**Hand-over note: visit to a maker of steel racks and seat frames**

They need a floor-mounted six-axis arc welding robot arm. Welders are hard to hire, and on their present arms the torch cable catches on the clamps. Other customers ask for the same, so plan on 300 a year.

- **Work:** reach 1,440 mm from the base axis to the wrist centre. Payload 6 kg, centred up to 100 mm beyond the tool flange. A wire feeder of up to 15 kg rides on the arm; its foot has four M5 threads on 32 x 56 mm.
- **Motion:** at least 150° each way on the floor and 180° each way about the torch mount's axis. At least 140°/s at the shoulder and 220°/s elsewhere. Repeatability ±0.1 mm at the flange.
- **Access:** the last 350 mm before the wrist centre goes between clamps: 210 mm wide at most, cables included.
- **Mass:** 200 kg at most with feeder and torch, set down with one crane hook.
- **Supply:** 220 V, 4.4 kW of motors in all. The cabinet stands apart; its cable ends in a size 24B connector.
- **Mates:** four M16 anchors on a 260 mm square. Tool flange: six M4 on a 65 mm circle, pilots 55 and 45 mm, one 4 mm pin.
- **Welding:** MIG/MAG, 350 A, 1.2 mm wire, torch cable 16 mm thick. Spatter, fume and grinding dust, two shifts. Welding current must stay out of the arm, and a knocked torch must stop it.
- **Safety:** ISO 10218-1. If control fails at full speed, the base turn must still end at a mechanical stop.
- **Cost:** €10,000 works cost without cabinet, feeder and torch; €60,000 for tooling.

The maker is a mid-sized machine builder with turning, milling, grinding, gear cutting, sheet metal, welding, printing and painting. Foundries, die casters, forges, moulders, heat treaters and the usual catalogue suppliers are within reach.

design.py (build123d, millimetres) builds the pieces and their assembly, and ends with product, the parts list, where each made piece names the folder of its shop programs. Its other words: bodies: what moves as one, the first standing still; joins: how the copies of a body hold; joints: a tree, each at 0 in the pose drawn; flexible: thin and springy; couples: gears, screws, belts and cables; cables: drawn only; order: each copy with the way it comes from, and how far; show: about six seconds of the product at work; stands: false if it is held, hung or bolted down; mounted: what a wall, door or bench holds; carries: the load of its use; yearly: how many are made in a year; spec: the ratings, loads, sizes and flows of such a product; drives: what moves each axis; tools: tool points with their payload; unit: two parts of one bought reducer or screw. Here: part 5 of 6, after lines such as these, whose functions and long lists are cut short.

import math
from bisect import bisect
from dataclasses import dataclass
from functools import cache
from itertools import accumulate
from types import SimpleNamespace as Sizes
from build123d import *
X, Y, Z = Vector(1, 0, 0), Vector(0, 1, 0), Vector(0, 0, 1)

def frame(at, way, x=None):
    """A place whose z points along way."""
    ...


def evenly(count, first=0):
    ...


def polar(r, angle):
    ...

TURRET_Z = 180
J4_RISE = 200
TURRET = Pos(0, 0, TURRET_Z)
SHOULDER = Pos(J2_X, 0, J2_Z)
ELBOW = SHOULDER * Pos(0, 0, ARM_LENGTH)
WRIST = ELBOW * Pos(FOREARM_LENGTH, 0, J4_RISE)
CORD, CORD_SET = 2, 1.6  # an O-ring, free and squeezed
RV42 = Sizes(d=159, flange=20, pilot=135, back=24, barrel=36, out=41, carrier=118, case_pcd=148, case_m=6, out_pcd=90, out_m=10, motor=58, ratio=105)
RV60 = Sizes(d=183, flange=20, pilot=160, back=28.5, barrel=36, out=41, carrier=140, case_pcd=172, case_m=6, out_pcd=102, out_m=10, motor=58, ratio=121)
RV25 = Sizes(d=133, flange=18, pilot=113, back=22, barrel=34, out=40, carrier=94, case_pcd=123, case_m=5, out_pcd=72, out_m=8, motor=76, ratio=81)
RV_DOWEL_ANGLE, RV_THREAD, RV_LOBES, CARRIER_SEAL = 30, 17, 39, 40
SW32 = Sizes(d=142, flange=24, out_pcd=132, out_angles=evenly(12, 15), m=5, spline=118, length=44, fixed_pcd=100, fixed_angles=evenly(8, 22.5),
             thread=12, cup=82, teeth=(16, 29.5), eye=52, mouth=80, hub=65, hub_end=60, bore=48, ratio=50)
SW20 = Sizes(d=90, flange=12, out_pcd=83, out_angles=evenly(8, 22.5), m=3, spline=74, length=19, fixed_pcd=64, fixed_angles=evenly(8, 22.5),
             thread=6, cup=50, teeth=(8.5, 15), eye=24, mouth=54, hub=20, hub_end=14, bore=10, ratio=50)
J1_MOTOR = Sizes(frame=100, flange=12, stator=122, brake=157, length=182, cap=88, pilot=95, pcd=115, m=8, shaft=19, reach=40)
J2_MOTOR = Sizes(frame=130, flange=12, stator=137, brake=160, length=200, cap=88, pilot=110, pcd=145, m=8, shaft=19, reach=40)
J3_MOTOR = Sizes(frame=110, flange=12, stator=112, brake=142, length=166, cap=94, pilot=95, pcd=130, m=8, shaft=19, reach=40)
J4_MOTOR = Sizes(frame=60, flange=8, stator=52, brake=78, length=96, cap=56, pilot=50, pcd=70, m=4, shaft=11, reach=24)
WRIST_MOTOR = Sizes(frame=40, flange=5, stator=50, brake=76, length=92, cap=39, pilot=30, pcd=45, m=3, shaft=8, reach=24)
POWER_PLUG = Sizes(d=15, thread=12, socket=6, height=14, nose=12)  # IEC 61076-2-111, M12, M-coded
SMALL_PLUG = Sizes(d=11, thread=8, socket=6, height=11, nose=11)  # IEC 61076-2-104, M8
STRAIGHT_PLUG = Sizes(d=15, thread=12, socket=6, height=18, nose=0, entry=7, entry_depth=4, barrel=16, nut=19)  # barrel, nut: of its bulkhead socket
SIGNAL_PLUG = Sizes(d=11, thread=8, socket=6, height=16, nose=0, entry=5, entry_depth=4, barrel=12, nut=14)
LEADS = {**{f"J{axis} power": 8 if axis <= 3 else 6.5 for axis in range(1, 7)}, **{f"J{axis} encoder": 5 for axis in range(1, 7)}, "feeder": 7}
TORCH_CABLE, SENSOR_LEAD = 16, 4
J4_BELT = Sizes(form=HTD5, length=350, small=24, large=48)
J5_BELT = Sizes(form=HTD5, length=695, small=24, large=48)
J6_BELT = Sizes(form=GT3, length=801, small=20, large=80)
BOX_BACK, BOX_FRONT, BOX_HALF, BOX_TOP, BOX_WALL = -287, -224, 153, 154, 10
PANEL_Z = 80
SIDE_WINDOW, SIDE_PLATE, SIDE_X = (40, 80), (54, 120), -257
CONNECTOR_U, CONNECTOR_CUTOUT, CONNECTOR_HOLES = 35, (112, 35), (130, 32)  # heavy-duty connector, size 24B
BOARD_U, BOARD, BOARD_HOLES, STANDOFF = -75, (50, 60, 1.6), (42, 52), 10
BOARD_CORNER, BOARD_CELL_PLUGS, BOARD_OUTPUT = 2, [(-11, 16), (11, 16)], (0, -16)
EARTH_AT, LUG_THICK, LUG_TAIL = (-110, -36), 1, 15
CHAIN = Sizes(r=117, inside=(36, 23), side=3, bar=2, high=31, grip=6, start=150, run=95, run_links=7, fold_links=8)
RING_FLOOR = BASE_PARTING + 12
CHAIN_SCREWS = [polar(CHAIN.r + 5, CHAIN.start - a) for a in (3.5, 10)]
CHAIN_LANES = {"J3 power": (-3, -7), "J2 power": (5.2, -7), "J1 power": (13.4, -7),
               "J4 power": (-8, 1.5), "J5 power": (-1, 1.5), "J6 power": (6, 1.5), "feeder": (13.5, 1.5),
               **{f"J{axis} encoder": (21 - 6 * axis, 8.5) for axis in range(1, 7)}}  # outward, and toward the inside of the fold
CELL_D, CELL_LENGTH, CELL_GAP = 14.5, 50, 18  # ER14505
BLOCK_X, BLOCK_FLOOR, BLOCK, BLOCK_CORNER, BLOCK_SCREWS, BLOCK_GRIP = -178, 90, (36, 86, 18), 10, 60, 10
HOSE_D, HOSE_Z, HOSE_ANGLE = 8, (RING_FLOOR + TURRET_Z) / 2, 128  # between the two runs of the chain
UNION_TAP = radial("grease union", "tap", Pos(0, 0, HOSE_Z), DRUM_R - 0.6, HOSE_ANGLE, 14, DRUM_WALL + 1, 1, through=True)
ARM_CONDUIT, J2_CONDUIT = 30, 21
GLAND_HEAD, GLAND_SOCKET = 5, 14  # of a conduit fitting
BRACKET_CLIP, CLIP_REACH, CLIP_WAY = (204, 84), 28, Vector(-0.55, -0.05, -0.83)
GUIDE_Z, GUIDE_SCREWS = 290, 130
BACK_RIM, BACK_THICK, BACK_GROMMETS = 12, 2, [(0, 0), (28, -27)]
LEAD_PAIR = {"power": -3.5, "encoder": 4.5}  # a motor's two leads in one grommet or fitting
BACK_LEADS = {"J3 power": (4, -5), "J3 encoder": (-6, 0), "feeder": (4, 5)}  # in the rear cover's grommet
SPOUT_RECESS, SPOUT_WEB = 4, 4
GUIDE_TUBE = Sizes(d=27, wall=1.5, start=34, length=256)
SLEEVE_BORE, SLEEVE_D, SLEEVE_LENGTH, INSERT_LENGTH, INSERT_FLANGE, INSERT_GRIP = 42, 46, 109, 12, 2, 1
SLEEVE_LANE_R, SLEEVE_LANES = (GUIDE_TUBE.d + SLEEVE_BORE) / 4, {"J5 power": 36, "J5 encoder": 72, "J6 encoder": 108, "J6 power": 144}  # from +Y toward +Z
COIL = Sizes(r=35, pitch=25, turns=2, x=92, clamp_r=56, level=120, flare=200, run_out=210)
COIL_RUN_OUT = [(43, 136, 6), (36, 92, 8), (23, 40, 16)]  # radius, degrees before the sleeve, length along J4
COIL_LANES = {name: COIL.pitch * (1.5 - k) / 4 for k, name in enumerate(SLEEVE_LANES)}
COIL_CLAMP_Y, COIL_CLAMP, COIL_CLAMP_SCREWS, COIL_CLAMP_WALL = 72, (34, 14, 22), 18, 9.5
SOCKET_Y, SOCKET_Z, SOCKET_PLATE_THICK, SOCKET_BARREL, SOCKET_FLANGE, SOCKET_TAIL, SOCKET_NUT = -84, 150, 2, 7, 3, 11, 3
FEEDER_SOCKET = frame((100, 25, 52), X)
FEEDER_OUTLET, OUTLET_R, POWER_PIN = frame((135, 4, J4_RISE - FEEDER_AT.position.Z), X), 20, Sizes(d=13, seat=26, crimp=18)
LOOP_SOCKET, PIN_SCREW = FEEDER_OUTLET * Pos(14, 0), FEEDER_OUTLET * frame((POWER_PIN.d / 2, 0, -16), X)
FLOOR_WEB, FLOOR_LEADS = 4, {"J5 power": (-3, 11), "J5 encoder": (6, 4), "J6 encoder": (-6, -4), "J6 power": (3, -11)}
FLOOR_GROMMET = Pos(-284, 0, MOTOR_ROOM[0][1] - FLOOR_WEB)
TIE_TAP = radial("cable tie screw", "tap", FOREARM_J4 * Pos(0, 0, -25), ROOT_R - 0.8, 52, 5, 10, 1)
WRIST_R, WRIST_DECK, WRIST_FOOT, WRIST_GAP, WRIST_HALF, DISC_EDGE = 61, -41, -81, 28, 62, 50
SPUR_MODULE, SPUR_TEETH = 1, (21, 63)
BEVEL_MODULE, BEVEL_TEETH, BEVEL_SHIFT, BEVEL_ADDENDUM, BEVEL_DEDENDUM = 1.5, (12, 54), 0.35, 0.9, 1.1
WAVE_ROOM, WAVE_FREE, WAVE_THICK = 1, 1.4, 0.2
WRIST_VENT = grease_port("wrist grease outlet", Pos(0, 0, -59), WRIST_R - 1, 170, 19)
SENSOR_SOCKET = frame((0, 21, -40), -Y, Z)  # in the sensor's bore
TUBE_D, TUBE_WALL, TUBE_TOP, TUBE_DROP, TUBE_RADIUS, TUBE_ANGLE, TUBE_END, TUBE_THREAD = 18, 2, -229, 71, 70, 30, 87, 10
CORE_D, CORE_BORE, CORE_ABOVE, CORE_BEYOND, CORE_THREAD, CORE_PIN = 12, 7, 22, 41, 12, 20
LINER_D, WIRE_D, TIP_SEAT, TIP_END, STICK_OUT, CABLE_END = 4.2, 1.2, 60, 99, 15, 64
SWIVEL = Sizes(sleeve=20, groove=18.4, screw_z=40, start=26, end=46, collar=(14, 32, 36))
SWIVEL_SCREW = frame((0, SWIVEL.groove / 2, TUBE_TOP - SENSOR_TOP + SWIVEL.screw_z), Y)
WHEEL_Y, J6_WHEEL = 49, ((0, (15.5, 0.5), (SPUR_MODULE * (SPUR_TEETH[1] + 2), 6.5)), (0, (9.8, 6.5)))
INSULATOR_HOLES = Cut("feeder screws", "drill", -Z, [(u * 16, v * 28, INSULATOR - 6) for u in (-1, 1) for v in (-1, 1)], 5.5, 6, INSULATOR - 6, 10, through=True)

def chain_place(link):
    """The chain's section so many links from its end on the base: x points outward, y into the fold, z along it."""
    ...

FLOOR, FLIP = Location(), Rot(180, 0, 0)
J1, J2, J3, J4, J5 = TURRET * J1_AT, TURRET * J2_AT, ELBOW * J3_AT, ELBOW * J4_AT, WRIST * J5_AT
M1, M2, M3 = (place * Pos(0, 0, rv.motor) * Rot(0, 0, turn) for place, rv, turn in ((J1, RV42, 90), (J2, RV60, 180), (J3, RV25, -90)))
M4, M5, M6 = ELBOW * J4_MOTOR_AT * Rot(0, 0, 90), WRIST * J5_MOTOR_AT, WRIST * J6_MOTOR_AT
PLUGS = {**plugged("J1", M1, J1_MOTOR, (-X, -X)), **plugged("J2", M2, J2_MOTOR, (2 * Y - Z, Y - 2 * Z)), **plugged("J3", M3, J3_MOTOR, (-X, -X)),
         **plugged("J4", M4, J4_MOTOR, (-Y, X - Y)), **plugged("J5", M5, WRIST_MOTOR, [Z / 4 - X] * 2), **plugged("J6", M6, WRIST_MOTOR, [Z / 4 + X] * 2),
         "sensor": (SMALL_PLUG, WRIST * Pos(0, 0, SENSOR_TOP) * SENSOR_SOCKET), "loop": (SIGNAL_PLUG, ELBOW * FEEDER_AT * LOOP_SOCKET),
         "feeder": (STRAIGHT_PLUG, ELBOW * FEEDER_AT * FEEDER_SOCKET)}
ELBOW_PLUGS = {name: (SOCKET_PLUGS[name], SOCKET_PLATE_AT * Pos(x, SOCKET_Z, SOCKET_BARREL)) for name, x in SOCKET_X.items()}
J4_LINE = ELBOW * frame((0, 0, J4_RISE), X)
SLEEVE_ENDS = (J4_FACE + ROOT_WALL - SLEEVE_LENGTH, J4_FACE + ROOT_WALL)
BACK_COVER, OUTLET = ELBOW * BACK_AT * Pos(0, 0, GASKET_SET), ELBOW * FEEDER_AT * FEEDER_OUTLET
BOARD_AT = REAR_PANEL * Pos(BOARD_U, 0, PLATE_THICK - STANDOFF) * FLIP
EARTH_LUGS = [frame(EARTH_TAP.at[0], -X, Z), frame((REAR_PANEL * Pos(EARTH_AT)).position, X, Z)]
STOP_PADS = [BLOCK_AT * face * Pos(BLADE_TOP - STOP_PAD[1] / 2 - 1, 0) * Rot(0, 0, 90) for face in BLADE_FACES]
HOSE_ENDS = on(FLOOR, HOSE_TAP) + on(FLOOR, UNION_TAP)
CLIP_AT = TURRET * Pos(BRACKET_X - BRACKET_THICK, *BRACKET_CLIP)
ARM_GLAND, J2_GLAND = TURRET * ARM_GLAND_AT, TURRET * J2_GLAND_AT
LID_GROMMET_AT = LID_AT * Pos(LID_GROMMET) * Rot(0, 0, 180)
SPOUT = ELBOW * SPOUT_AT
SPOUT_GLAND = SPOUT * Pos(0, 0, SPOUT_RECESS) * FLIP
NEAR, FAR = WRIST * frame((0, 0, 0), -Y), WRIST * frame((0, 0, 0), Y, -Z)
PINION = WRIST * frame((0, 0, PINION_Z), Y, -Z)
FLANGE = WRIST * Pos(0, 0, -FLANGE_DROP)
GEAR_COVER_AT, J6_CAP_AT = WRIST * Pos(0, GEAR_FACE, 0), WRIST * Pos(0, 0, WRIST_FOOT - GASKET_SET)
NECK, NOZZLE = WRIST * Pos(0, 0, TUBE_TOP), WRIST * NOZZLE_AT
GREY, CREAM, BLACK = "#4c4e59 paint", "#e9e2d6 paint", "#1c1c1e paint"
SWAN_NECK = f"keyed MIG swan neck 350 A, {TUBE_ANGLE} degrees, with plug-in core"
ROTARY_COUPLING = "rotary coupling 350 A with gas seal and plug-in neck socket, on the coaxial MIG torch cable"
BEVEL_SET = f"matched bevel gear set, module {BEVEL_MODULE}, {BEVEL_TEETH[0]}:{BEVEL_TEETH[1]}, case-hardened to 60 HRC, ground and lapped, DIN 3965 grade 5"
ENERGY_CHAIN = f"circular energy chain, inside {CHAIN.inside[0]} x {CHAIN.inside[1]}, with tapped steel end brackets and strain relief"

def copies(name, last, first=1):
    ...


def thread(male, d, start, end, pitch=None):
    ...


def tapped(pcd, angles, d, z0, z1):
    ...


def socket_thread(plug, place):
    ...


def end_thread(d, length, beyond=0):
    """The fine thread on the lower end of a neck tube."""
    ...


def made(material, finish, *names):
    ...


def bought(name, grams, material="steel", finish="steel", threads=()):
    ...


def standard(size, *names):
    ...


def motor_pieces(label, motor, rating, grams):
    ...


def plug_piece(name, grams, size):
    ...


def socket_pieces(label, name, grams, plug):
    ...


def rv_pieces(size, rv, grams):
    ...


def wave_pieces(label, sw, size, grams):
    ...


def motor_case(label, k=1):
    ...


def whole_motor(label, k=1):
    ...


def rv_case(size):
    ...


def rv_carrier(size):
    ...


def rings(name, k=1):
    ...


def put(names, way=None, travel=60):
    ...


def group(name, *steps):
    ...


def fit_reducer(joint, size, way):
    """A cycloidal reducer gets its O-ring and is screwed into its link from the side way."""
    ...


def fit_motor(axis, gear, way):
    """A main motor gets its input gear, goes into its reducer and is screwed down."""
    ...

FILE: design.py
def belt_motor(axis, motor, plate, place):
    """A wrist-axis motor gets its slotted plate and its pulley."""
    joint, plane = f"J{axis}", Plane(place)
    return [put(motor), put(plate, -plane.z_dir, 40), put(copies(f"{joint} motor screw", 4), plane.z_dir, 120), put(f"{joint} motor pulley-1", -plane.z_dir, 40),
            put(f"Pulley set screw-{axis - 3}", plane.x_dir, 50)]


def hinge(name, on_body, moves, place, axis, limits=None):
    return {"name": name, "type": "hinge", "on": on_body, "moves": moves, "at": list(place.position), "axis": list(axis), **({"range": limits} if limits else {})}


LINKS = {"base": FLOOR, "turret": TURRET, "lower arm": SHOULDER, "elbow": ELBOW, "forearm": WRIST, "wrist": WRIST, "tool": WRIST}


def via(link, at, way):
    """A point of a cable, in its link's frame."""
    return [link, list(LINKS[link].position + Vector(at)), list(Vector(way).normalized())]


def mouth(link, place, z, sense=1):
    return [link, list((place * Pos(0, 0, z)).position), list(Plane(place).z_dir * sense)]


def into(link, plug, sense=-1):
    """The end of a lead in its plug; with sense 1, its start."""
    size, place = plug
    return mouth(link, place * frame((0, 0, size.height / 2), X), size.nose, sense) if size.nose else mouth(link, place, size.height - size.entry_depth, sense)


def in_gland(link, gland, sense):
    """A conduit's end in the socket of its fitting."""
    return [mouth(link, gland, z, sense) for z in (GLAND_HEAD, GLAND_HEAD + GLAND_SOCKET)[::sense]]


def traced(link, curve, t):
    """A point of a cable that follows a curve."""
    return [link, list(curve(t)), list((curve(t + 0.01) - curve(t - 0.01)).normalized())]


def laid(before, points, after):
    """Two stretches of a lead, and between them a spline through some points of the link that the first ends on."""
    link = before[-1][0]
    row = [Vector(before[-1][1]) - LINKS[link].position, *map(Vector, points), Vector(after[0][1]) - LINKS[link].position]
    ways = [Vector(before[-1][2]), *(Vector() for _ in points), Vector(after[0][2])]
    for k in [*range(1, len(row) - 1)] * 3:
        a, b = row[k] - row[k - 1], row[k + 1] - row[k]
        ways[k] = ((a.normalized() * 3 - ways[k - 1]) / a.length + (b.normalized() * 3 - ways[k + 1]) / b.length).normalized()
    return [*before, *(via(link, at, way) for at, way in zip(points, ways[1:])), *after]


def bunched(middle, first, *around):
    """Where each lead lies in the arm conduit's bore: one in the middle, the others along the wall from the angle first."""
    ends = list(accumulate(LEADS[name] for name in around))
    return {middle: (0, 0), **{name: polar((ARM_CONDUIT - 5.4 - LEADS[name]) / 2, first + 360 * (end - LEADS[name] / 2) / ends[-1]) for name, end in zip(around, ends)}}


# The ways of the leads inside the links
TRAY_BUNCH = bunched("J5 power", 215, "J4 encoder", "J5 encoder", "J6 encoder", "J4 power", "J3 power", "J6 power", "feeder", "J3 encoder")
SPOUT_BUNCH = bunched("J4 power", -50, "J5 encoder", "J5 power", "J6 power", "J6 encoder", "feeder", "J3 encoder", "J3 power", "J4 encoder")
TRAY_WAYS = {
    "J1 power": [(-129, -95, 46), (-165, -100, 59), (-183, -23, 56), (-173, 23, 49), (-151, 105, 53)],
    "J1 encoder": [(-132, -87, 35), (-158, -81, 46), (-164, -9, 49), (-160, 43, 49), (-157, 89, 53)],
    "J2 power": [(-123, -100, 41), (-161, -104, 43), (-178, -39, 43), (-127, 40, 41), (-94, 83, 42)],
    "J2 encoder": [(-128, -86, 24), (-157, -81, 29), (-138, -13, 37), (-114, 30, 41), (-82, 86, 46)],
}
COVER_WAYS = {
    "J3 power": [(92, -131, 183), (84, -121, 213), (74, -41, 264), (74, 24, 248)],
    "J3 encoder": [(71, -110, 171), (66, -60, 195)],
    "feeder": [(81, -116, 162), (66, -80, 174), (81, -7, 217)],
    "J4 power": [(103, -135, 157)],
    "J4 encoder": [(101, -141, 162)],
    "J5 power": [(122, -130, 145)],
    "J5 encoder": [(132, -138, 150)],
    "J6 power": [(102, -123, 143)],
    "J6 encoder": [(86, -124, 141)],
}
BACK_WAYS = {
    "J3 power": [(-22, 35, 216), (-81, 58, 107)],
    "J3 encoder": [(-4, 61, 196), (-38, 123, 126), (-51, 155, 87)],
    "feeder": [(20, 30, 215), (1, 23, 182)],
}
SOCKET_WAYS = {
    "J5 power": [(120, -7, 144)],
    "J5 encoder": [(139, -24, 145), (111, 24, 146)],
    "J6 encoder": [(87, -2, 139)],
    "J6 power": [(88, 3, 146)],
}
FORK_WAYS = {
    "J5 power": [(-301, 14, 5)],
    "J5 encoder": [(-334, 6, 13), (-285, 6, 12)],
    "J6 encoder": [(-329, -8, 10), (-305, -7, 7)],
    "J6 power": [(-302, -12, 0)],
}
MOTOR_WAYS = {
    "J5 power": [(-291, 19, 60), (-284, 34, 72)],
    "J5 encoder": [(-281, 13, 53), (-278, 31, 59)],
    "J6 encoder": [(-286, -14, 54), (-291, -33, 60)],
    "J6 power": [(-278, -25, 65), (-288, -37, 74)],
}
# The torch cable's free bow in the fork: x, z, slope. The cable is 804 long, 21 more than the straight wrist needs, and bends to R58 as drawn
TORCH_BOW = [(-290, -2, 0), (-200, 12, 0.3), (-74, 46, 0), (-21, 24, -1)]
SENSOR_COIL = Sizes(r=14.5, z=-83, pitch=5.5, flare=25, turns=6)  # the sensor's lead takes the twist of J4 and J6 in a coil round the torch cable


def from_base(name):
    """A lead's way from the base connector under the J1 stop, along the chain and up into the turret's tray."""
    (u, v), links = CHAIN_LANES[name], 2 * CHAIN.run_links + CHAIN.fold_links
    neck = [frame((BOX_BACK + 10, -CONNECTOR_U, PANEL_Z - 4), X, Y) * Pos(2 * u, v), frame((BLOCK_X - 28, -CONNECTOR_U, 48), X - Z / 3, Y) * Pos(1.3 * u, v)]
    chain = [traced("base" if k <= links / 2 else "turret", lambda t: (chain_place(t) * Pos(u, v)).position, k) for k in range(links + 1)]
    risen = TURRET * Rot(0, 0, 204) * frame((CHAIN.r + 2, 0, 32), Y) * Pos(u, v)
    return [*(mouth("base", place, 0) for place in neck), *chain, mouth("turret", risen, 0)]


def out_of_tray(name):
    """A lead's way through the lid's grommet or a conduit's fitting."""
    if name in TRAY_BUNCH:
        return [mouth("turret", ARM_GLAND * Pos(TRAY_BUNCH[name]), z) for z in (-24, GLAND_HEAD)]
    joint, kind = name.split()
    if joint == "J2":
        return [mouth("turret", Pos(0, 0, LEAD_PAIR[kind]) * J2_GLAND, z) for z in (-8, GLAND_HEAD)]
    return [*(mouth("turret", LID_GROMMET_AT * Pos(LEAD_PAIR[kind], 0), z) for z in (-3, 5)), into("turret", PLUGS[name])]


def from_spout(name):
    """A lead's way from the conduit's end to its plug: on the socket plate, on the J4 motor, or behind that motor and out through the rear cover."""
    spout_way = [mouth("elbow", SPOUT * Pos(SPOUT_BUNCH[name]), SPOUT_RECESS + z) for z in (-GLAND_HEAD, 11)]
    if name not in BACK_LEADS:
        return laid(spout_way, COVER_WAYS[name], [into("elbow", {**PLUGS, **ELBOW_PLUGS}[name])])
    grommet = [mouth("elbow", BACK_COVER * Pos(BACK_GROMMETS[1]) * Pos(BACK_LEADS[name]), z) for z in (-1, BACK_THICK + 1)]
    return laid(laid(spout_way, COVER_WAYS[name], grommet), BACK_WAYS[name], [into("elbow", PLUGS[name])])


def through_j4(name):
    """A J5 or J6 lead: from its socket to the clamp, round the coil, along the sleeve, and up through the motor room's floor to its plug."""
    x, lane = COIL.x + COIL_LANES[name], SLEEVE_LANES[name]

    def coil(angle):
        flare = (1 + math.cos(math.pi * min(angle / COIL.flare, 1))) / 2
        return (J4_LINE * Pos(*polar(COIL.r + (COIL.clamp_r - COIL.r) * flare, angle), x + COIL.pitch * max(angle - COIL.level, 0) / 360)).position

    wound = 360 * COIL.turns + lane - COIL.run_out
    run_out = [Vector(coil(wound).X - ELBOW.position.X + along, *polar(r, lane - before)) + Z * J4_RISE for r, before, along in COIL_RUN_OUT]
    clamp = [via("elbow", (x, COIL.clamp_r, J4_RISE + s * COIL_CLAMP[1] / 2), Z) for s in (-1, 1)]
    sleeve = [mouth("forearm", J4_LINE * Pos(polar(SLEEVE_LANE_R, lane)), end + s * INSERT_FLANGE) for end, s in zip(SLEEVE_ENDS, (-1, 1))]
    floor = [mouth("forearm", WRIST * FLOOR_GROMMET * Pos(FLOOR_LEADS[name]), z) for z in (0, FLOOR_WEB)]
    way = laid([mouth("elbow", ELBOW_PLUGS[name][1], -SOCKET_BARREL - SOCKET_TAIL, -1)], SOCKET_WAYS[name], clamp)
    way = laid(way + [traced("elbow", coil, wound * k / 12) for k in range(1, 13)], run_out, sleeve)
    return laid(laid(way, FORK_WAYS[name], floor), MOTOR_WAYS[name], [into("forearm", PLUGS[name])])


def torch_way(y):
    """Through the guide tube and the fork to the mouth of J6, y beside the axis."""
    return [*(mouth(link, J4_LINE * Pos(y, 0), GUIDE_TUBE.start + z) for link, z in (("elbow", 0), ("forearm", GUIDE_TUBE.length))),
            *(via("forearm", (x, y, z), X + Z * slope) for x, z, slope in TORCH_BOW), via("wrist", (0, y, WRIST_DECK + 9), -Z)]


def sensor_coil():
    def coil(angle):
        drop = SENSOR_COIL.pitch * angle / 360 + SENSOR_COIL.flare * (angle / half) ** 23
        return WRIST.position + Vector(*polar(SENSOR_COIL.r, 90 + angle), SENSOR_COIL.z - drop)

    half = 180 * SENSOR_COIL.turns
    return [traced("tool", coil, angle) for angle in range(45 - half, half, 45)]


def cable(d, *through, finish="black rubber"):
    return {"d": d, "finish": finish, "through": list(through)}


ELBOW_SOCKETS, SOCKET_NUTS = ([*copies(f"Power {part}", 2), *copies(f"Signal {part}", 2)] for part in ("socket", "socket nut"))
GEAR_COVER_LOCATORS = ["Gear cover dowel-1", "Gear cover diamond pin-1"]

product = {
    "name": "Six-axis arc welding robot",
    "yearly": 300,
    "pieces": {
        **made("cast iron", GREY, "Base"),
        **made("ductile iron", GREY, "Turret"),
        **made("aluminium A356", CREAM, "Lower arm", "Elbow housing", "Forearm", "Wrist housing"),  # brought to T6 by the foundry, before machining
        **made("aluminium A356", CREAM, "Conduit guide", "Elbow cover", "J5 belt cover", "J6 belt cover"),
        **made("aluminium 6061-T6", CREAM, "Shoulder cap", "Gear cover", "J6 bearing cap"),
        **made("aluminium 6061-T6", "aluminium", "J4 hollow pulley", "J4 motor pulley", "J5 motor pulley", "J6 motor pulley", "Wrist pulley", "J6 wrist pulley", "Neck holder"),
        **made("mild steel S235", GREY, "Connector plate", "Battery panel"),
        **made("steel DC01", GREY, "Tray lid"),
        **made("steel DC01", CREAM, "Elbow rear cover"),
        **made("PA12", "white plastic", "Battery clamp"),
        **made("structural steel S355", BLACK, "Cable bracket", "Feeder bracket"),
        **made("mild steel S235", "zinc steel", "J4 motor plate", "Wrist motor plate", "Socket plate"),
        **made("steel C45", "blackened steel", "J4 stop dog", "J4 sleeve", "J5 bearing cap", "Trunnion"),
        **made("structural steel S355", "blackened steel", "J1 stop block"),
        **made("aluminium 6061-T6", GREY, "Lid corner block"),
        **made("acetal (POM)", "white plastic", "Guide tube"),
        **made("foam", "black rubber", "Cell pad"),
        **made("alloy steel 42CrMo4", "blackened steel", "J5 input shaft", "Tool flange", "J6 spur wheel"),
        **made("case-hardening steel 16MnCr5", "steel", "J6 input shaft"),
        **made("rubber NBR", "black rubber", "Connector gasket", "Battery gasket", "Lid gasket", "J1 stop pad"),
        **made("rubber NBR", "#d9d2c6 rubber", "Belt cover gasket", "J6 cap gasket", "Elbow cover gasket", "Rear cover gasket"),
        **made("phenolic laminate", "black plastic", "Torch adapter", "Feeder insulator"),
        **made("FR4", "green plastic", "Battery board"),
        **made("PET", "white plastic", "Insulating disc"),
        **made("structural steel S355", "zinc steel", "J2 clamp ring", "J3 clamp plate"),

        **motor_pieces("J1", J1_MOTOR, "1.5 kW 4.8 N m", 5900), **motor_pieces("J2", J2_MOTOR, "1.5 kW 7.2 N m", 8200), **motor_pieces("J3", J3_MOTOR, "1 kW 3.2 N m", 4700),
        **motor_pieces("J4", J4_MOTOR, "200 W 0.64 N m", 1200), **motor_pieces("Wrist", WRIST_MOTOR, "100 W 0.32 N m", 600),
        **rv_pieces(42, RV42, 6300), **rv_pieces(60, RV60, 8900), **rv_pieces(25, RV25, 3800),
        **wave_pieces("J4", SW32, "32 large hollow with input bearings", 3100), **wave_pieces("J5", SW20, "20 flat", 520),
        **{f"{name} {part} ring": {"bought": f"BEARING {name}"} for name in ("686", "688", "6800", "6901") for part in ("inner", "outer")},
        **{f"6809 {part} ring": bought("ball bearing 6809-2RS, 45 x 58 x 7", 20) for part in ("inner", "outer")},
        **{f"J6 bearing {part} ring": bought("crossed roller bearing RB6013, 60 x 90 x 13", grams) for part, grams in (("inner", 90), ("outer", 210))},
        **{f"{joint} belt": bought(f"toothed belt {belt.length}-{belt.form.name}-{belt.form.width}", grams, "rubber", "black rubber")
           for joint, belt, grams in (("J4", J4_BELT, 12), ("J5", J5_BELT, 24), ("J6", J6_BELT, 12))},
        "Bevel pinion": bought(BEVEL_SET, 26), "Bevel ring": bought(BEVEL_SET, 220),
        "J6 lower seal": bought("radial lip seal 75 x 90 x 6", 15, "rubber NBR", "black rubber"),
        "J6 upper seal": bought("radial lip seal 45 x 52 x 4", 4, "rubber NBR", "black rubber"),
        "Wrist input seal": bought("radial lip seal 12 x 19 x 3", 2, "rubber NBR", "black rubber"),
        **{f"{joint} wave washer": {**bought(f"bearing preload wave washer for {name}, {WAVE_FREE} high", 0.1, "spring steel"), "flexible": True}
           for joint, name in (("J5", "688"), ("J6", "686"))},
        # A plug is pushed on without turning; its locking ring or screws are drawn as one thread
        "Large plug": bought("keyed angle plug M16, 600 V 20 A", 60, "zinc", BLACK, [thread(True, 16, (0, 0, 0), Z * -7, 1)]),
        "Power plug": plug_piece("angle power plug M12, M-coded, 5 + PE, 630 V 8 A", 22, POWER_PLUG),
        "Straight plug": plug_piece("straight power plug M12, M-coded, 5 + PE, 630 V 8 A", 20, STRAIGHT_PLUG),
        "Small plug": plug_piece("keyed angle signal plug M8, 6 poles, screened, 30 V 1.5 A", 8, SMALL_PLUG),
        "Signal plug": plug_piece("keyed straight signal plug M8, 6 poles, screened, 30 V 1.5 A", 8, SIGNAL_PLUG),
        "Feeder plug": plug_piece("straight hybrid plug M12, Y-coded, 30 V, 4 poles of 6 A and 4 of 0.5 A", 20, STRAIGHT_PLUG),
        **socket_pieces("Power", "bulkhead power socket M12, M-coded, 5 + PE, 630 V 8 A", 18, STRAIGHT_PLUG),
        **socket_pieces("Signal", "keyed bulkhead signal socket M8, 6 poles, screened, 30 V 1.5 A", 10, SIGNAL_PLUG),
        "Coil clamp": bought("hinged cable clamp for two leads of 6.5 and two of 5, with M4 inserts", 14, "PA6", "black plastic", tapped(COIL_CLAMP_SCREWS, evenly(2), 4, 0, 8)),
        "Sealing insert": bought("slit multi-hole sealing insert 42, for 27, 2 x 6.5 and 2 x 5", 12, "rubber NBR", "#d9d2c6 rubber"),
        "Tube wiper": bought("snap-in wiper seal for a 27 shaft in a hole 32 x 2", 3, "rubber NBR", "black rubber"),
        "Base connector": bought("heavy-duty connector size 24B with two levers, modular insert 500 V 25 A", 420, "aluminium", "grey paint"),
        "Encoder cell": bought("lithium primary cell ER14505 3.6 V with fused lead and plug", 19, finish="blue plastic"),
        "Arm conduit gland": bought("divisible conduit fitting M32 x 1.5 with sealing washer", 15, "PA6", "black plastic", [thread(True, 32, (0, 0, 0), Z * -11)]),
        "J2 conduit gland": bought("divisible conduit fitting M25 x 1.5 with sealing washer", 10, "PA6", "black plastic", [thread(True, 25, (0, 0, 0), Z * -7)]),
        "Gland nut": bought("lock nut M32 x 1.5", 4, "PA6", "black plastic", [thread(False, 32, (0, 0, 0), Z * 5)]),
        "Conduit clip": bought("conduit holder 21 with M5 foot", 12, "PA6", "black plastic", [thread(False, 5, (0, 0, 0), X * -13)]),
        **{f"{name} grommet": bought(f"slit strain-relief grommet {size}, for {leads}", 3, "rubber", "black rubber")
           for name, size, leads in (("Lid", "25 x 2.5", "leads of 8 and 5"), ("Lead", "35 x 2", "leads of 8, 7 and 5"), ("Forearm", "35 x 4", "two leads of 6.5 and two of 5"))},
        "Pulley washer": bought("large washer ISO 7093 M4", 1),
        "Wire feeder": bought("four-roll robot wire feeder 24 V 80 W with gas valve", 4500, "aluminium", BLACK,
                              [*(thread(False, 5, (x, y, 0), (x, y, 12)) for x, y, _ in INSULATOR_HOLES.at), socket_thread(STRAIGHT_PLUG, FEEDER_SOCKET),
                               socket_thread(SIGNAL_PLUG, LOOP_SOCKET), thread(False, 5, (PIN_SCREW * Pos(0, 0, 13)).position, PIN_SCREW.position)]),
        "Collision sensor": bought("hollow torch collision sensor 24 V, trips at 1.5 degrees", 900, "aluminium", "aluminium",
                                   [thread(True, 80, Z * -39, Z * -63, 1.5), socket_thread(SMALL_PLUG, SENSOR_SOCKET),
                                    thread(False, 5, (SWIVEL_SCREW * Pos(0, 0, 13)).position, SWIVEL_SCREW.position)]),
        "Sensor collar": bought("threaded collar with lamp for the torch collision sensor", 150, "aluminium", "aluminium", [thread(False, 80, Z * -39, Z * -63, 1.5)]),
        "Sensor lamp": bought("threaded collar with lamp for the torch collision sensor", 0.2, "PC", "red plastic"),
        "Sensor boot": bought("spatter boot for the torch collision sensor", 65, "rubber", "black rubber"),
        "Torch neck": bought(SWAN_NECK, 180, "stainless steel 304", "stainless steel", [end_thread(TUBE_D, TUBE_THREAD)]),
        "Neck sleeve": bought(SWAN_NECK, 12, "silicone", "white plastic"),
        "Neck core": bought(SWAN_NECK, 170, "copper", "copper", [end_thread(CORE_D, CORE_THREAD, CORE_BEYOND)]),
        "Torch cable end": bought(ROTARY_COUPLING, 38, "brass", "brass"),
        "Swivel socket": bought(ROTARY_COUPLING, 34, "brass", "brass"),
        "Swivel sleeve": bought(ROTARY_COUPLING, 9, "PA6-GF30", "black plastic"),
        "Torch power pin": bought("power pin 350 A with gas seal, on the coaxial MIG torch cable", 45, "brass", "brass"),
        "Nozzle seat": bought("MIG nozzle seat 350 A", 50, "brass", "brass", [thread(False, TUBE_D, (0, 0, 0), Z * TUBE_THREAD, 1), thread(True, TUBE_D, Z * 25, Z * 37, 1)]),
        "Gas diffuser": bought("MIG gas diffuser 350 A", 16, "brass", "brass",
                               [thread(False, CORE_D, Z * (TUBE_THREAD + CORE_BEYOND - CORE_THREAD), Z * (TUBE_THREAD + CORE_BEYOND), 1),
                                thread(False, 6, Z * (TIP_SEAT + 8), Z * (TIP_SEAT - 1))]),
        "Contact tip": bought("MIG contact tip M6 for 1.2 wire", 14, "copper", "copper", [thread(True, 6, Z * (TIP_SEAT + 8), Z * TIP_SEAT)]),
        "Gas nozzle": bought("MIG gas nozzle 350 A", 65, "copper", "chrome", [thread(False, TUBE_D, Z * 25, Z * 37, 1)]),
        **{f"{name} O-ring": {"bought": f"ORING {seat - 2 * CORD}x{CORD}", "material": "rubber NBR"}
           for name, seat in (("Carrier", CARRIER_SEAL), ("J1 motor", J1_MOTOR.pilot), ("J2 motor", J2_MOTOR.pilot), ("J3 motor", J3_MOTOR.pilot))},
        "Grease plug": bought("taper plug DIN 906 M8 x 1", 2, finish="blackened steel", threads=[thread(True, 8, (0, 0, 0), Z * -8, 1)]),
        "Bevel shim": bought("shim ring 60 x 68, in steps of 0.05", 3),
        "Pinion shim": bought("shim ring 10 x 13, in steps of 0.05", 0.1),
        **{f"J1 chain {half} half": bought(ENERGY_CHAIN, 170, "PA6-GF30", "black plastic", [thread(False, 5, (*p, z0), (*p, z1)) for p in CHAIN_SCREWS])
           for half, z0, z1 in (("lower", RING_FLOOR, RING_FLOOR + 4), ("upper", TURRET_Z, TURRET_Z - 4))},
        "Grease hose fitting": bought("push-in fitting M8 x 1 for 8 hose", 14, "brass", "brass", [thread(True, 8, (0, 0, 0), Z * -8, 1)]),
        "Grease union": bought("push-in bulkhead union M14 x 1.5 for 8 hose, with M8 x 1 port", 22, "brass", "brass",
                               [thread(True, 14, (0, 0, 0), Z * -12), thread(False, 8, Z * 9, (0, 0, 0), 1)]),
        "J2 buffer": bought("polyurethane stop buffer 26 x 12 on a steel sleeve for M12", 16, "rubber", "black rubber"),
        "Earth lug": bought("crimp ring terminal M4 for 2.5 mm2 earth wire", 1, "copper"),
        "Earth washer": bought("serrated washer DIN 6798 M4", 0.2),
        "Standoff": {"bought": f"STANDOFF M3x{STANDOFF}"},
        "Carrier dowel": bought("diamond locating pin 8 x 20, hardened and ground, shank p6", 6.5),
        "Gear cover diamond pin": bought("diamond locating pin 4 x 10, hardened and ground, shank p6", 0.9),
        **{name: {"bought": f"ISO2338 4x{length}"} for name, length in (("Gear cover dowel", 10), ("Holder key pin", 10), ("Adapter dowel", 12), ("Neck key pin", 16))},
        "J4 buffer": bought("polyurethane buffer sleeve 8 x 12 x 7, 95 Shore A", 1, "rubber", "black rubber"),
        "J4 stop dowel": bought("hardened dowel ISO 8734 8 x 18", 7),
        **standard("ISO4026 M3x5", "Pulley set screw"), **standard("ISO4026 M5x8", "Holder set screw"), **standard("ISO4026 M5x12", "Torch cable set screw"),
        **standard("ISO4762 M4x14", "Lid corner screw"), **standard("ISO4762 M5x40", "J4 dog screw"), **standard("ISO4762 M8x30", "Stop block screw"),
        **standard("ISO4762 M3x8", "Board screw", "J5 motor screw", "J6 motor screw", "Gear cover screw"),
        **standard("ISO4762 M3x12", "J5 spline screw", "Trunnion screw", "Bevel ring screw"),
        **standard("ISO4762 M3x20", "J5 output screw", "Battery clamp screw"), **standard("ISO4762 M3x25", "Hollow pulley screw"),
        **standard("ISO4762 M4x8", "Connector screw"), **standard("ISO4762 M4x10", "Lid screw", "Rear cover screw", "Pulley screw", "Earth screw", "Socket plate screw"),
        **standard("ISO4762 M4x12", "Battery panel screw", "J4 motor screw", "J4 plate screw",
                   "J5 plate screw", "J6 plate screw", "J5 cover screw", "J6 cover screw", "Adapter screw"),
        **standard("ISO4762 M4x16", "Elbow cover screw", "J6 cap screw", "Sensor screw", "Coil clamp screw"),
        **standard("ISO4762 M5x16", "Clip screw", "Insulator screw", "Feeder screw", "Chain screw"), **standard("ISO4762 M5x10", "Guide screw"), **standard("ISO4762 M5x20", "J4 spline screw"),
        **standard("ISO4762 M5x12", "Connector plate screw", "Cable bracket screw"),
        **standard("ISO4762 M5x30", "J3 case screw"), **standard("ISO4762 M5x35", "J4 output screw"), **standard("ISO4762 M5x8", "Cable tie screw"),
        **standard("ISO4762 M4x6", "Plate earth screw"), **standard("ISO4762 M6x16", "Feeder bracket screw"),
        **standard("ISO4762 M6x30", "J1 case screw", "J2 case screw"), **standard("ISO4762 M6x50", "Input gear screw"),
        **standard("ISO4762 M8x25", "J1 motor screw", "J2 motor screw", "J3 motor screw"), **standard("ISO4762 M8x35", "J3 carrier screw"),
        **standard("ISO4762 M10x16", "Stop screw"), **standard("ISO4762 M10x30", "J1 carrier screw", "J2 carrier screw"), **standard("ISO4762 M12x30", "J2 buffer screw"),
    },
    "bodies": {
        "base": ["Base-1"],
        "turret": ["Turret-1", *rv_case(42), "RV42 O-ring-1", *rv_case(60), "RV60 O-ring-1", *motor_case("J1"), *motor_case("J2"), *copies("Large plug", 2),
                   *copies("Small plug", 2), "J1 motor seal-1", "J2 motor seal-1",
                   "J1 motor O-ring-1", "J2 motor O-ring-1", "J1 chain upper half-1", *copies("Chain screw", 4, 3), *copies("Lid corner block", 2), *copies("Lid corner screw", 2),
                   *copies("J1 case screw", 16), *copies("J2 case screw", 16), *copies("J1 motor screw", 4), *copies("J2 motor screw", 4), *copies("Grease plug", 2),
                   "Lid gasket-1", "Tray lid-1", *copies("Lid screw", 5), "Cable bracket-1", *copies("Cable bracket screw", 2),
                   "Conduit clip-1", "Clip screw-1", "Arm conduit gland-1", "J2 conduit gland-1", "Lid grommet-1"],
        "lower arm": ["Lower arm-1", *rv_carrier(60), *rv_carrier(25), *copies("Carrier dowel", 3, 2), *copies("J2 carrier screw", 9), *copies("J3 carrier screw", 9),
                      *copies("Carrier O-ring", 3, 2), "Shoulder cap-1", "Conduit guide-1", *copies("Guide screw", 2),
                      *copies("J2 buffer", 2), *copies("J2 buffer screw", 2), *copies("Grease plug", 4, 3), "J2 clamp ring-1", *copies("J3 clamp plate", 3)],
        "elbow": ["Elbow housing-1", *rv_case(25), "RV25 O-ring-1", *motor_case("J3"), *motor_case("J4"), "Large plug-3", "Power plug-1", *copies("Small plug", 4, 3), "J3 motor seal-1",
                  *copies("J3 case screw", 16), *copies("J3 motor screw", 4), *copies("J4 motor screw", 4), "Grease plug-5", *copies("Stop screw", 2),
                  "Elbow cover-1", *copies("Elbow cover screw", 7), "Elbow rear cover-1", *copies("Rear cover screw", 6), "Elbow cover gasket-1", "Rear cover gasket-1",
                  "J3 motor O-ring-1", "Tube wiper-1", "Lead grommet-1", "Arm conduit gland-2", "Feeder plug-1", "Torch power pin-1", "Torch cable set screw-1",
                  "Gland nut-1", "Feeder bracket-1", *copies("Feeder bracket screw", 4), "Feeder insulator-1", *copies("Insulator screw", 4), "Wire feeder-1",
                  *copies("Feeder screw", 4), "J4 circular spline-1", *copies("J4 spline screw", 8), "J4 motor plate-1", *copies("J4 plate screw", 4), "J4 belt-1",
                  "6713 outer ring-1", "J4 input seal-1", *copies("J4 stop dowel", 2), *copies("J4 buffer", 2), "Coil clamp-1", *copies("Coil clamp screw", 2),
                  "Socket plate-1", *copies("Socket plate screw", 2), *ELBOW_SOCKETS, *SOCKET_NUTS, *copies("Straight plug", 2), *copies("Signal plug", 3)],
        "forearm": ["Forearm-1", "J4 flexspline-1", *copies("J4 output screw", 10), "J4 sleeve-1", *motor_case("Wrist"), *motor_case("Wrist", 2),
                    *copies("Power plug", 3, 2), *copies("Small plug", 6, 5), "Guide tube-1", *copies("Sealing insert", 2),
                    *copies("Wrist motor plate", 2), *copies("J5 motor screw", 4), *copies("J6 motor screw", 4), *copies("J5 plate screw", 3), *copies("J6 plate screw", 3),
                    "J5 belt-1", "J6 belt-1", *copies("Belt cover gasket", 2), "J5 belt cover-1", "J6 belt cover-1", *copies("J5 cover screw", 10), *copies("J6 cover screw", 10),
                    "J5 circular spline-1", *copies("J5 spline screw", 8), "J5 bearing cap-1", "6800 outer ring-1", "6809 outer ring-1",
                    "6711 outer ring-1", "J4 stop dog-1", *copies("J4 dog screw", 2), "Wrist input seal-1", "Forearm grommet-1", "Cable tie screw-1"],
        "wrist": ["Wrist housing-1", "J5 flexspline-1", *copies("J5 output screw", 8), "688 outer ring-1", "6800 outer ring-2", "6809 inner ring-1", "Trunnion-1",
                  *copies("Trunnion screw", 6), "Gear cover-1", *copies("Gear cover screw", 6), *GEAR_COVER_LOCATORS, *copies("686 outer ring", 2), "6901 outer ring-1",
                  "J6 bearing outer ring-1", "J6 bearing cap-1", "J6 cap gasket-1", *copies("J6 cap screw", 6), "J6 lower seal-1", "J6 upper seal-1",
                  *copies("Grease plug", 8, 7), "Wrist input seal-2", "J5 wave washer-1", "J6 wave washer-1", "Pinion shim-1"],
        "tool": ["Tool flange-1", "J6 bearing inner ring-1", "Bevel ring-1", *copies("Bevel ring screw", 8), "Torch adapter-1", *copies("Adapter screw", 6), "Collision sensor-1",
                 *copies("Sensor screw", 8), "Sensor collar-1", "Sensor boot-1", "Neck holder-1", *copies("Holder set screw", 6), "Torch neck-1", "Gas diffuser-1",
                 "Contact tip-1", "Gas nozzle-1", "Nozzle seat-1", "Neck sleeve-1", "Neck core-1", "Swivel socket-1", "Swivel sleeve-1", "Bevel shim-1", "Small plug-7",
                 *copies("Adapter dowel", 2), "Insulating disc-1", "Sensor lamp-1", "Holder key pin-1", "Neck key pin-1", "Torch cable set screw-2"],
        "cable end": ["Torch cable end-1"],
        "J1 rotor": ["J1 motor rotor-1", "RV42 input gear-1", "Input gear screw-1"],
        "J2 rotor": ["J2 motor rotor-1", "RV60 input gear-1", "Input gear screw-2"],
        "J3 rotor": ["J3 motor rotor-1", "RV25 input gear-1", "Input gear screw-3"],
        "J4 input": ["J4 wave generator-1", "6711 inner ring-1", "6713 inner ring-1", "J4 hollow pulley-1", *copies("Hollow pulley screw", 6)],
        "J4 rotor": ["J4 motor rotor-1", "J4 motor pulley-1", "Pulley set screw-1"],
        "J5 input": ["J5 input shaft-1", "J5 wave generator-1", "688 inner ring-1", "6800 inner ring-1", "Wrist pulley-1", "Pulley washer-1", "Pulley screw-1"],
        "J5 rotor": ["Wrist motor rotor-1", "J5 motor pulley-1", "Pulley set screw-2"],
        "J6 pinion": ["Bevel pinion-1", "J6 spur wheel-1", "6901 inner ring-1", "686 inner ring-2"],
        "J6 input": ["J6 input shaft-1", "686 inner ring-1", "6800 inner ring-2", "J6 wrist pulley-1", "Pulley washer-2", "Pulley screw-2"],
        "J6 rotor": ["Wrist motor rotor-2", "J6 motor pulley-1", "Pulley set screw-3"],
    },
    # Locating dowels (m6), lip seals and grommets are drawn at their nominal size
    "joins": [[*pair, "press"] for pair in [
        ("Carrier dowel-1", "Base-1"), ("Carrier dowel-2", "Lower arm-1"), ("Carrier dowel-3", "Lower arm-1"), ("Shoulder cap-1", "Lower arm-1"), ("J4 sleeve-1", "Forearm-1"),
        ("RV42 lip seal-1", "RV42 case-1"), ("RV60 lip seal-1", "RV60 case-1"), ("RV25 lip seal-1", "RV25 case-1"),
        *[(f"{joint} motor seal-1", f"{joint} motor stator-1") for joint in ("J1", "J2", "J3")],
        ("J6 lower seal-1", "J6 bearing cap-1"), ("J6 upper seal-1", "Wrist housing-1"), ("J6 spur wheel-1", "Bevel pinion-1"),
        ("J5 wave generator-1", "J5 input shaft-1"), ("688 inner ring-1", "J5 input shaft-1"), ("686 inner ring-1", "J6 input shaft-1"),
        ("6800 outer ring-1", "J5 bearing cap-1"), ("Wrist input seal-1", "J5 bearing cap-1"), ("6800 outer ring-2", "Trunnion-1"), ("Wrist input seal-2", "Trunnion-1"),
        ("6901 inner ring-1", "Bevel pinion-1"), ("686 inner ring-2", "Bevel pinion-1"), ("6809 inner ring-1", "Trunnion-1"),
        *zip(copies("J4 buffer", 2), copies("J4 stop dowel", 2)), *[(insert, seat) for insert in copies("Sealing insert", 2) for seat in ("J4 sleeve-1", "Guide tube-1")],
        *[(dowel, "Elbow housing-1") for dowel in copies("J4 stop dowel", 2)], ("Forearm grommet-1", "Forearm-1"),
        ("Holder key pin-1", "Neck holder-1"), ("Neck key pin-1", "Neck holder-1"), *[(dowel, "Torch adapter-1") for dowel in copies("Adapter dowel", 2)],
        ("Lid grommet-1", "Tray lid-1"), ("Lead grommet-1", "Elbow rear cover-1"), ("Tube wiper-1", "Elbow rear cover-1"),
        *[(dowel, "Wrist housing-1") for dowel in GEAR_COVER_LOCATORS], *[(post, "Connector plate-1") for post in copies("Standoff", 4)]]
    ] + [[pad, "J1 stop block-1", "glue"] for pad in copies("J1 stop pad", 2)] + [[pad, "Battery clamp-1", "glue"] for pad in copies("Cell pad", 2)],
    "joints": [
        hinge("J1", "base", "turret", J1, Z, [-170, 170]),
        hinge("J2", "turret", "lower arm", J2, Y, [-90, 155]),
        hinge("J3", "lower arm", "elbow", J3, -Y, [-80, 150]),
        hinge("J4", "elbow", "forearm", J4, X, [-150, 150]),
        hinge("J5", "forearm", "wrist", J5, -Y, [-40, 195]),  # 130 down to 105 up from the straight wrist
        hinge("J6", "wrist", "tool", J6_CAP_AT, Z, [-220, 220]),
        hinge("J1 rotor", "turret", "J1 rotor", M1, Z),
        hinge("J2 rotor", "turret", "J2 rotor", M2, Y),
        hinge("J3 rotor", "elbow", "J3 rotor", M3, -Y),
        hinge("J4 input", "elbow", "J4 input", J4, X),
        hinge("J4 rotor", "elbow", "J4 rotor", M4, X),
        hinge("J5 input", "forearm", "J5 input", J5, -Y),
        hinge("J5 rotor", "forearm", "J5 rotor", M5, -Y),
        hinge("J6 pinion", "wrist", "J6 pinion", PINION * Pos(0, 0, WHEEL_Y), Y),
        hinge("J6 input", "wrist", "J6 input", FAR * Pos(0, 0, WHEEL_Y), Y),
        hinge("J6 rotor", "forearm", "J6 rotor", M6, Y),
        hinge("cable swivel", "tool", "cable end", NECK * Pos(0, 0, SWIVEL.screw_z), Z),
    ],
    "couples": [
        {"follows": "J1 rotor", "drive": "J1", "ratio": -RV42.ratio, "between": ["RV42 input gear-1", "RV42 carrier-1"], "unit": True},
        {"follows": "J2 rotor", "drive": "J2", "ratio": RV60.ratio, "between": ["RV60 input gear-1", "RV60 carrier-1"], "unit": True},
        {"follows": "J3 rotor", "drive": "J3", "ratio": -RV25.ratio, "between": ["RV25 input gear-1", "RV25 carrier-1"], "unit": True},
        {"follows": "J4 input", "drive": "J4", "ratio": -SW32.ratio, "between": ["J4 wave generator-1", "J4 flexspline-1"], "unit": True},
        {"follows": "J4 rotor", "drive": "J4 input", "between": ["J4 motor pulley-1", "J4 hollow pulley-1"], "belt": "J4 belt-1"},
        {"follows": "J5 input", "drive": "J5", "ratio": -SW20.ratio, "between": ["J5 wave generator-1", "J5 flexspline-1"], "unit": True},
        {"follows": "J5 rotor", "drive": "J5 input", "between": ["J5 motor pulley-1", "Wrist pulley-1"], "belt": "J5 belt-1"},
        {"follows": "J6 pinion", "drive": "J6", "ratio": BEVEL_TEETH[1] / BEVEL_TEETH[0], "between": ["Bevel pinion-1", "Bevel ring-1"]},
        {"follows": "J6 input", "drive": "J6 pinion", "ratio": -SPUR_TEETH[1] / SPUR_TEETH[0], "between": ["J6 input shaft-1", "J6 spur wheel-1"]},
        # The J6 motor also turns four times for each turn of J5, which the controller adds
        {"follows": "J6 rotor", "drive": "J6 input", "between": ["J6 motor pulley-1", "J6 wrist pulley-1"], "belt": "J6 belt-1"},
    ],
    # Torques: the motor's times the ratio, less the gearing's losses. The drives limit them to what reducers, bearings and plugs bear.
    # The motors run at up to 4,900 rpm, that of J2 at 3,250.
    "drives": [
        {"joint": "J1", "by": ["J1 motor stator-1", "J1 motor rotor-1"], "rated": 400, "peak": 890, "speed": 259, "brake": True},
        {"joint": "J2", "by": ["J2 motor stator-1", "J2 motor rotor-1"], "rated": 600, "peak": 1500, "speed": 160, "brake": True},
        {"joint": "J3", "by": ["J3 motor stator-1", "J3 motor rotor-1"], "rated": 205, "peak": 612, "speed": 296, "brake": True},
        {"joint": "J4", "by": ["J4 motor stator-1", "J4 motor rotor-1"], "rated": 42, "peak": 125, "speed": 294, "brake": True},
        {"joint": "J5", "by": ["Wrist motor stator-1", "Wrist motor rotor-1"], "rated": 17, "peak": 39, "speed": 294, "brake": True},
        {"joint": "J6", "by": ["Wrist motor stator-2", "Wrist motor rotor-2"], "rated": 12, "peak": 24, "speed": 427, "brake": True, "with": "J5"},
    ],
    "tools": [{"on": "Tool flange-1", "at": list(FLANGE.position), "payload_kg": 6}],
    # Rails, all from the separate cabinet through the base connector:
    #   220 V three-phase PWM, a servo drive for each motor: J1 and J2 9 A (20 A peak), J3 6 A (18 A), J4 1.5 A (4.6 A), J5 and J6 1 A (3.2 A)
    #   24 V DC, 3.2 A: six brakes, each on its drive's brake output, in the same lead as the motor's phases
    #   5 V DC, 0.8 A: six serial encoders, each on its drive's feedback input, through its own lead
    #   24 V DC, 4 A from the welding source: the feeder's motor and gas valve, through the feeder lead
    # Leads: J1 to J3 power 4 x 1.5 + 2 x 0.5 mm2; J4 to J6 power 6 x 0.5 (three phases, earth, brake), each on a six-pole power plug of its own;
    #   encoders 3 screened pairs of 0.14 (supply, data, battery); feeder 4 x 0.5 + 4 x 0.14; collision sensor 4 x 0.14.
    #   All run unbroken from the base connector to their plugs, but those of J5 and J6 part at the socket plate in the elbow.
    # 3.6 V, 0.3 mA from two cells through the battery board keeps the encoders' turn counts.
    # Base and connector plate each have an earth wire and screw; the earth core of each motor's lead bonds the link that carries it.
    # The collision sensor's 24 V loop runs along the torch cable to the feeder, and through the feeder lead to the cabinet's two-channel stop circuit,
    # which, like the stop buttons on cabinet and pendant, cuts the drives and lets the brakes close.
    # Wire, gas and 350 A reach the feeder from the cell, and pass through torch cable, neck core and diffuser to the tip; the current returns through the work.
    "cables": [
        # The loom, from the base connector through the chain and the tray: to the J1 motor, and into the two conduits
        *[cable(d, *laid(from_base(name), TRAY_WAYS.get(name, []), out_of_tray(name))) for name, d in LEADS.items()],
        # J1 grease hose
        cable(HOSE_D, mouth("base", HOSE_ENDS[0], 4), via("base", (0, 0, HOSE_Z + 48), -Z), via("base", UNION_TAP.way * 48 + Z * HOSE_Z, UNION_TAP.way),
              mouth("base", HOSE_ENDS[1], -2), finish="white plastic"),
        # Cells to board, board to connector, earth wires
        *[cable(2, via("base", (SIDE_X + s * CELL_GAP / 2, BOX_HALF - 4, PANEL_Z + CELL_LENGTH / 2), Z), via("base", (SIDE_X + s * 6, 120, PANEL_Z + 44), -Y),
                mouth("base", BOARD_AT * Pos(plug), 8, -1), finish="red plastic")
          for s, plug in zip((-1, 1), BOARD_CELL_PLUGS)],
        cable(3, mouth("base", BOARD_AT * Pos(BOARD_OUTPUT), 8), via("base", (-246, 40, PANEL_Z - 8), -Y), via("base", (BOX_BACK + 10, 10, PANEL_Z + 6), -X)),
        *[cable(3.5, mouth("base", lug * frame((0, 0, LUG_THICK + 2.4), X), LUG_TAIL), via("base", (-244, 50, PANEL_Z + 24 + 10 * k), -Y),
                via("base", (BOX_BACK + 10, 2 - 5 * k, PANEL_Z + 12), -X), finish="green plastic") for k, lug in enumerate(EARTH_LUGS)],
        # J2: conduit from the tray, past the bracket, and its two leads
        cable(J2_CONDUIT, *in_gland("turret", J2_GLAND, 1), via("turret", (0, 226, 44), (1, 0.05, 0.1)),
              *(mouth("turret", CLIP_AT * frame((-CLIP_REACH, 0, 0), CLIP_WAY), z, -1) for z in (0, -12)), via("turret", (78, 226, 205), Z)),
        *[cable(LEADS[f"J2 {kind}"], via("turret", (78 + u, 226, 205), Z), into("turret", PLUGS[f"J2 {kind}"])) for kind, u in LEAD_PAIR.items()],
        # The conduit up the lower arm, with the nine leads of J3 to J6 and the feeder.
        # It is 1,023 long between its sockets and slides in the guide. Its outward bow beside the hub is the slack for J2 and J3
        cable(ARM_CONDUIT, *in_gland("turret", ARM_GLAND, 1), via("turret", (138, -178, 175), (0.4, -0.35, 1)), via("lower arm", (-6, -201, 90), (-0.2, 0.05, 1)),
              via("lower arm", (-47, -189, GUIDE_Z), Z), via("lower arm", (-20, -182, 530), (0.3, 0.08, 1)), via("elbow", (34, -166, 34), (0.5, 0.22, 0.86)),
              *in_gland("elbow", SPOUT_GLAND, -1)),
        *[cable(LEADS[name], *from_spout(name)) for name in COVER_WAYS],
        # The forearm's own leads
        *[cable(LEADS[name], *through_j4(name)) for name in SLEEVE_LANES],
        # Collision sensor's lead, tied along the torch cable
        cable(SENSOR_LEAD, into("elbow", PLUGS["loop"], 1), *torch_way((TORCH_CABLE + SENSOR_LEAD) / 2), *sensor_coil(), into("tool", PLUGS["sensor"])),
        # Torch cable: current, gas and wire, from the feeder to the rotary coupling
        cable(TORCH_CABLE, mouth("elbow", OUTLET, POWER_PIN.crimp), *torch_way(0), mouth("tool", NECK, CABLE_END, -1)),
        # Its liner runs on through the neck's core to the contact tip, and the wire through the tip
        cable(LINER_D, mouth("tool", NECK, CABLE_END, -1), mouth("tool", NECK, -TUBE_DROP, -1), mouth("tool", NOZZLE, TUBE_THREAD - TUBE_END),
              mouth("tool", NOZZLE, TIP_SEAT), finish="steel"),
        cable(WIRE_D, mouth("tool", NOZZLE, TIP_SEAT), mouth("tool", NOZZLE, TIP_END + STICK_OUT), finish="copper"),
    ],
    # Screws get thread locker, the gear cover's face and the pilots of trunnion, J5 reducer and J5 cap flange sealant
    "order": [
        # The loom goes in with its chain. Its leads are drawn on through the fittings and conduits, and get their plugs last
        put("Base-1"), put(["J1 chain lower half-1", "J1 chain upper half-1"], Z, 220), put(copies("Chain screw", 2), -Z),
        put("Grease hose fitting-1", -Z, 240), put("Grease union-1", UNION_TAP.way), put("Grease plug-6", UNION_TAP.way), put(["Carrier dowel-1", "Carrier O-ring-1"], Z),
        group("J1 stop", put("J1 stop block-1"), *[put(f"J1 stop pad-{k + 1}", Plane(p).z_dir) for k, p in enumerate(STOP_PADS)]),
        put("@J1 stop", Z, 100), put(copies("Stop block screw", 2), Z, 120),
        group("turret", put("Turret-1"), *fit_reducer("J1", 42, -Z)),
        put("@turret", Z, 120), put(copies("J1 carrier screw", 9), -Z, 240), put(copies("Chain screw", 4, 3), Z, 120),
        *fit_motor(1, "RV42 input gear-1", Z), put(["Large plug-1", "Small plug-1"], Y, 150),
        *fit_reducer("J2", 60, -Y), *fit_motor(2, "RV60 input gear-1", Y), put(["Large plug-2", "Small plug-2"], -X, 60),
        put("Arm conduit gland-1", Plane(ARM_GLAND).z_dir), put("J2 conduit gland-1", Y),
        put("Lid gasket-1", Z), put("Tray lid-1", Z), put(copies("Lid screw", 5), Z), put("Lid grommet-1", Z),
        put(copies("Lid corner block", 2), Z), put(copies("Lid corner screw", 2), Z),
        put("Cable bracket-1", -X, 30), put(copies("Cable bracket screw", 2), -X, 30), put("Conduit clip-1", -X, 30), put("Clip screw-1", X, 30),
        group("lower arm", put("Lower arm-1"), put([*copies("Carrier dowel", 3, 2), *copies("Carrier O-ring", 3, 2), *copies("J2 buffer", 2)], Y),
              put(copies("J2 buffer screw", 2), Y)),
        put("@lower arm", -Y, 100), put("J2 clamp ring-1", -Y), put(copies("J2 carrier screw", 9), -Y, 100), put("Shoulder cap-1", -Y),
        put("Conduit guide-1", -Y), put(copies("Guide screw", 2), -Y, 100),
        group("elbow", put("Elbow housing-1"), *fit_reducer("J3", 25, -Y), put(copies("Stop screw", 2), -Y), put(copies("J4 stop dowel", 2), X), put(copies("J4 buffer", 2), X),
              *fit_motor(3, "RV25 input gear-1", Y), put(["Large plug-3", "Small plug-3"], Z)),
        put("@elbow", Y, 100), put(copies("J3 clamp plate", 3), -Y), put(copies("J3 carrier screw", 9), -Y, 100),
        group("forearm", put("Forearm-1"), put("J4 sleeve-1", -X), put("Forearm grommet-1", -Z, 120), put("Cable tie screw-1", TIE_TAP.way),
              put("Sealing insert-1", -X, 30), put("Sealing insert-2", X, 170),
              group("wrist", put("Wrist housing-1"), put("J6 wave washer-1", Y, 30), put("J5 wave washer-1", -Y, 40), put("J6 upper seal-1", -Z),
                    group("bevel pinion", put("Bevel pinion-1"), put(rings("6901"), Y, 30), put("J6 spur wheel-1", Y, 30), put(rings("686", 2), Y, 30)),
                    put("@bevel pinion", Y, 40), put(GEAR_COVER_LOCATORS, Y, 30),
                    group("gear cover", put("Gear cover-1"), put("Pinion shim-1", -Y, 20)), put("@gear cover", Y, 40), put(copies("Gear cover screw", 6), Y, 30),
                    group("flange", put("Tool flange-1"), group("J6 cap", put("J6 bearing cap-1"), put("J6 lower seal-1", -Z, 20)), put("@J6 cap", Z),
                          put("J6 cap gasket-1", Z), put(rings("J6 bearing"), Z), put("Bevel shim-1", Z), put("Bevel ring-1", Z), put(copies("Bevel ring screw", 8), Z)),
                    put("@flange", -Z), put(copies("J6 cap screw", 6), -Z), put("Grease plug-7", X), put("Grease plug-8", WRIST_VENT[0].way),
                    put(["J5 circular spline-1", "J5 flexspline-1"], -Y), put(copies("J5 output screw", 8), -Y)),
              put("@wrist", X, 140),
              # Every press is made on the bench, on the ring that it fits; the groups then slide in by hand
              group("J5 shaft", put("J5 input shaft-1"), put("J5 wave generator-1", Y, 30), put(rings("688"), Y, 20)), put("@J5 shaft", -Y),
              group("J5 cap", put("J5 bearing cap-1"), put(rings("6800"), Y, 20), put("Wrist input seal-1", Y, 20)), put("@J5 cap", -Y), put(copies("J5 spline screw", 8), -Y),
              group("J6 shaft", put("J6 input shaft-1"), put(rings("686"), -Y, 20)), put("@J6 shaft", Y),
              group("trunnion", put("Trunnion-1"), put(rings("6809"), -Y, 20), put(rings("6800", 2), -Y, 20), put("Wrist input seal-2", -Y, 20)), put("@trunnion", Y),
              put(copies("Trunnion screw", 6), Y),
              group("J5 motor", *belt_motor(5, whole_motor("Wrist"), "Wrist motor plate-1", M5)), put("@J5 motor", -Y, 140), put(copies("J5 plate screw", 3), -Y),
              group("J6 motor", *belt_motor(6, whole_motor("Wrist", 2), "Wrist motor plate-2", M6)), put("@J6 motor", Y, 140), put(copies("J6 plate screw", 3), Y),
              put(["Power plug-2", "Small plug-5"], Y), put(["Power plug-3", "Small plug-6"], -Y),
              *[step for k, joint, pulley, way in ((1, "J5", "Wrist pulley-1", -Y), (2, "J6", "J6 wrist pulley-1", Y)) for step in (
                  put(f"{joint} belt-1", way), put(pulley, way), put(f"Pulley washer-{k}", way), put(f"Pulley screw-{k}", way),
                  put(f"Belt cover gasket-{k}", way), put(f"{joint} belt cover-1", way), put(copies(f"{joint} cover screw", 10), way))],
              put(["J4 circular spline-1", "J4 flexspline-1", "J4 wave generator-1", *rings("6711"), *rings("6713"), "J4 input seal-1"], -X, 120),
              put(copies("J4 output screw", 10), -X, 120), put("J4 stop dog-1", -X), put(copies("J4 dog screw", 2), -X, 120),
              put("J4 hollow pulley-1", -X), put(copies("Hollow pulley screw", 6), -X)),

        put("@forearm", X, 130), put(copies("J4 spline screw", 8), -X, 220),
        # The belt is laid on the large pulley through the open side; the motor's pulley enters it slack, and is drawn out to tension it
        {"put": ["J4 belt-1"], "path": [[-20, 0, 0], [0, -200, 0]]}, group("J4 motor", *belt_motor(4, whole_motor("J4"), "J4 motor plate-1", M4)),
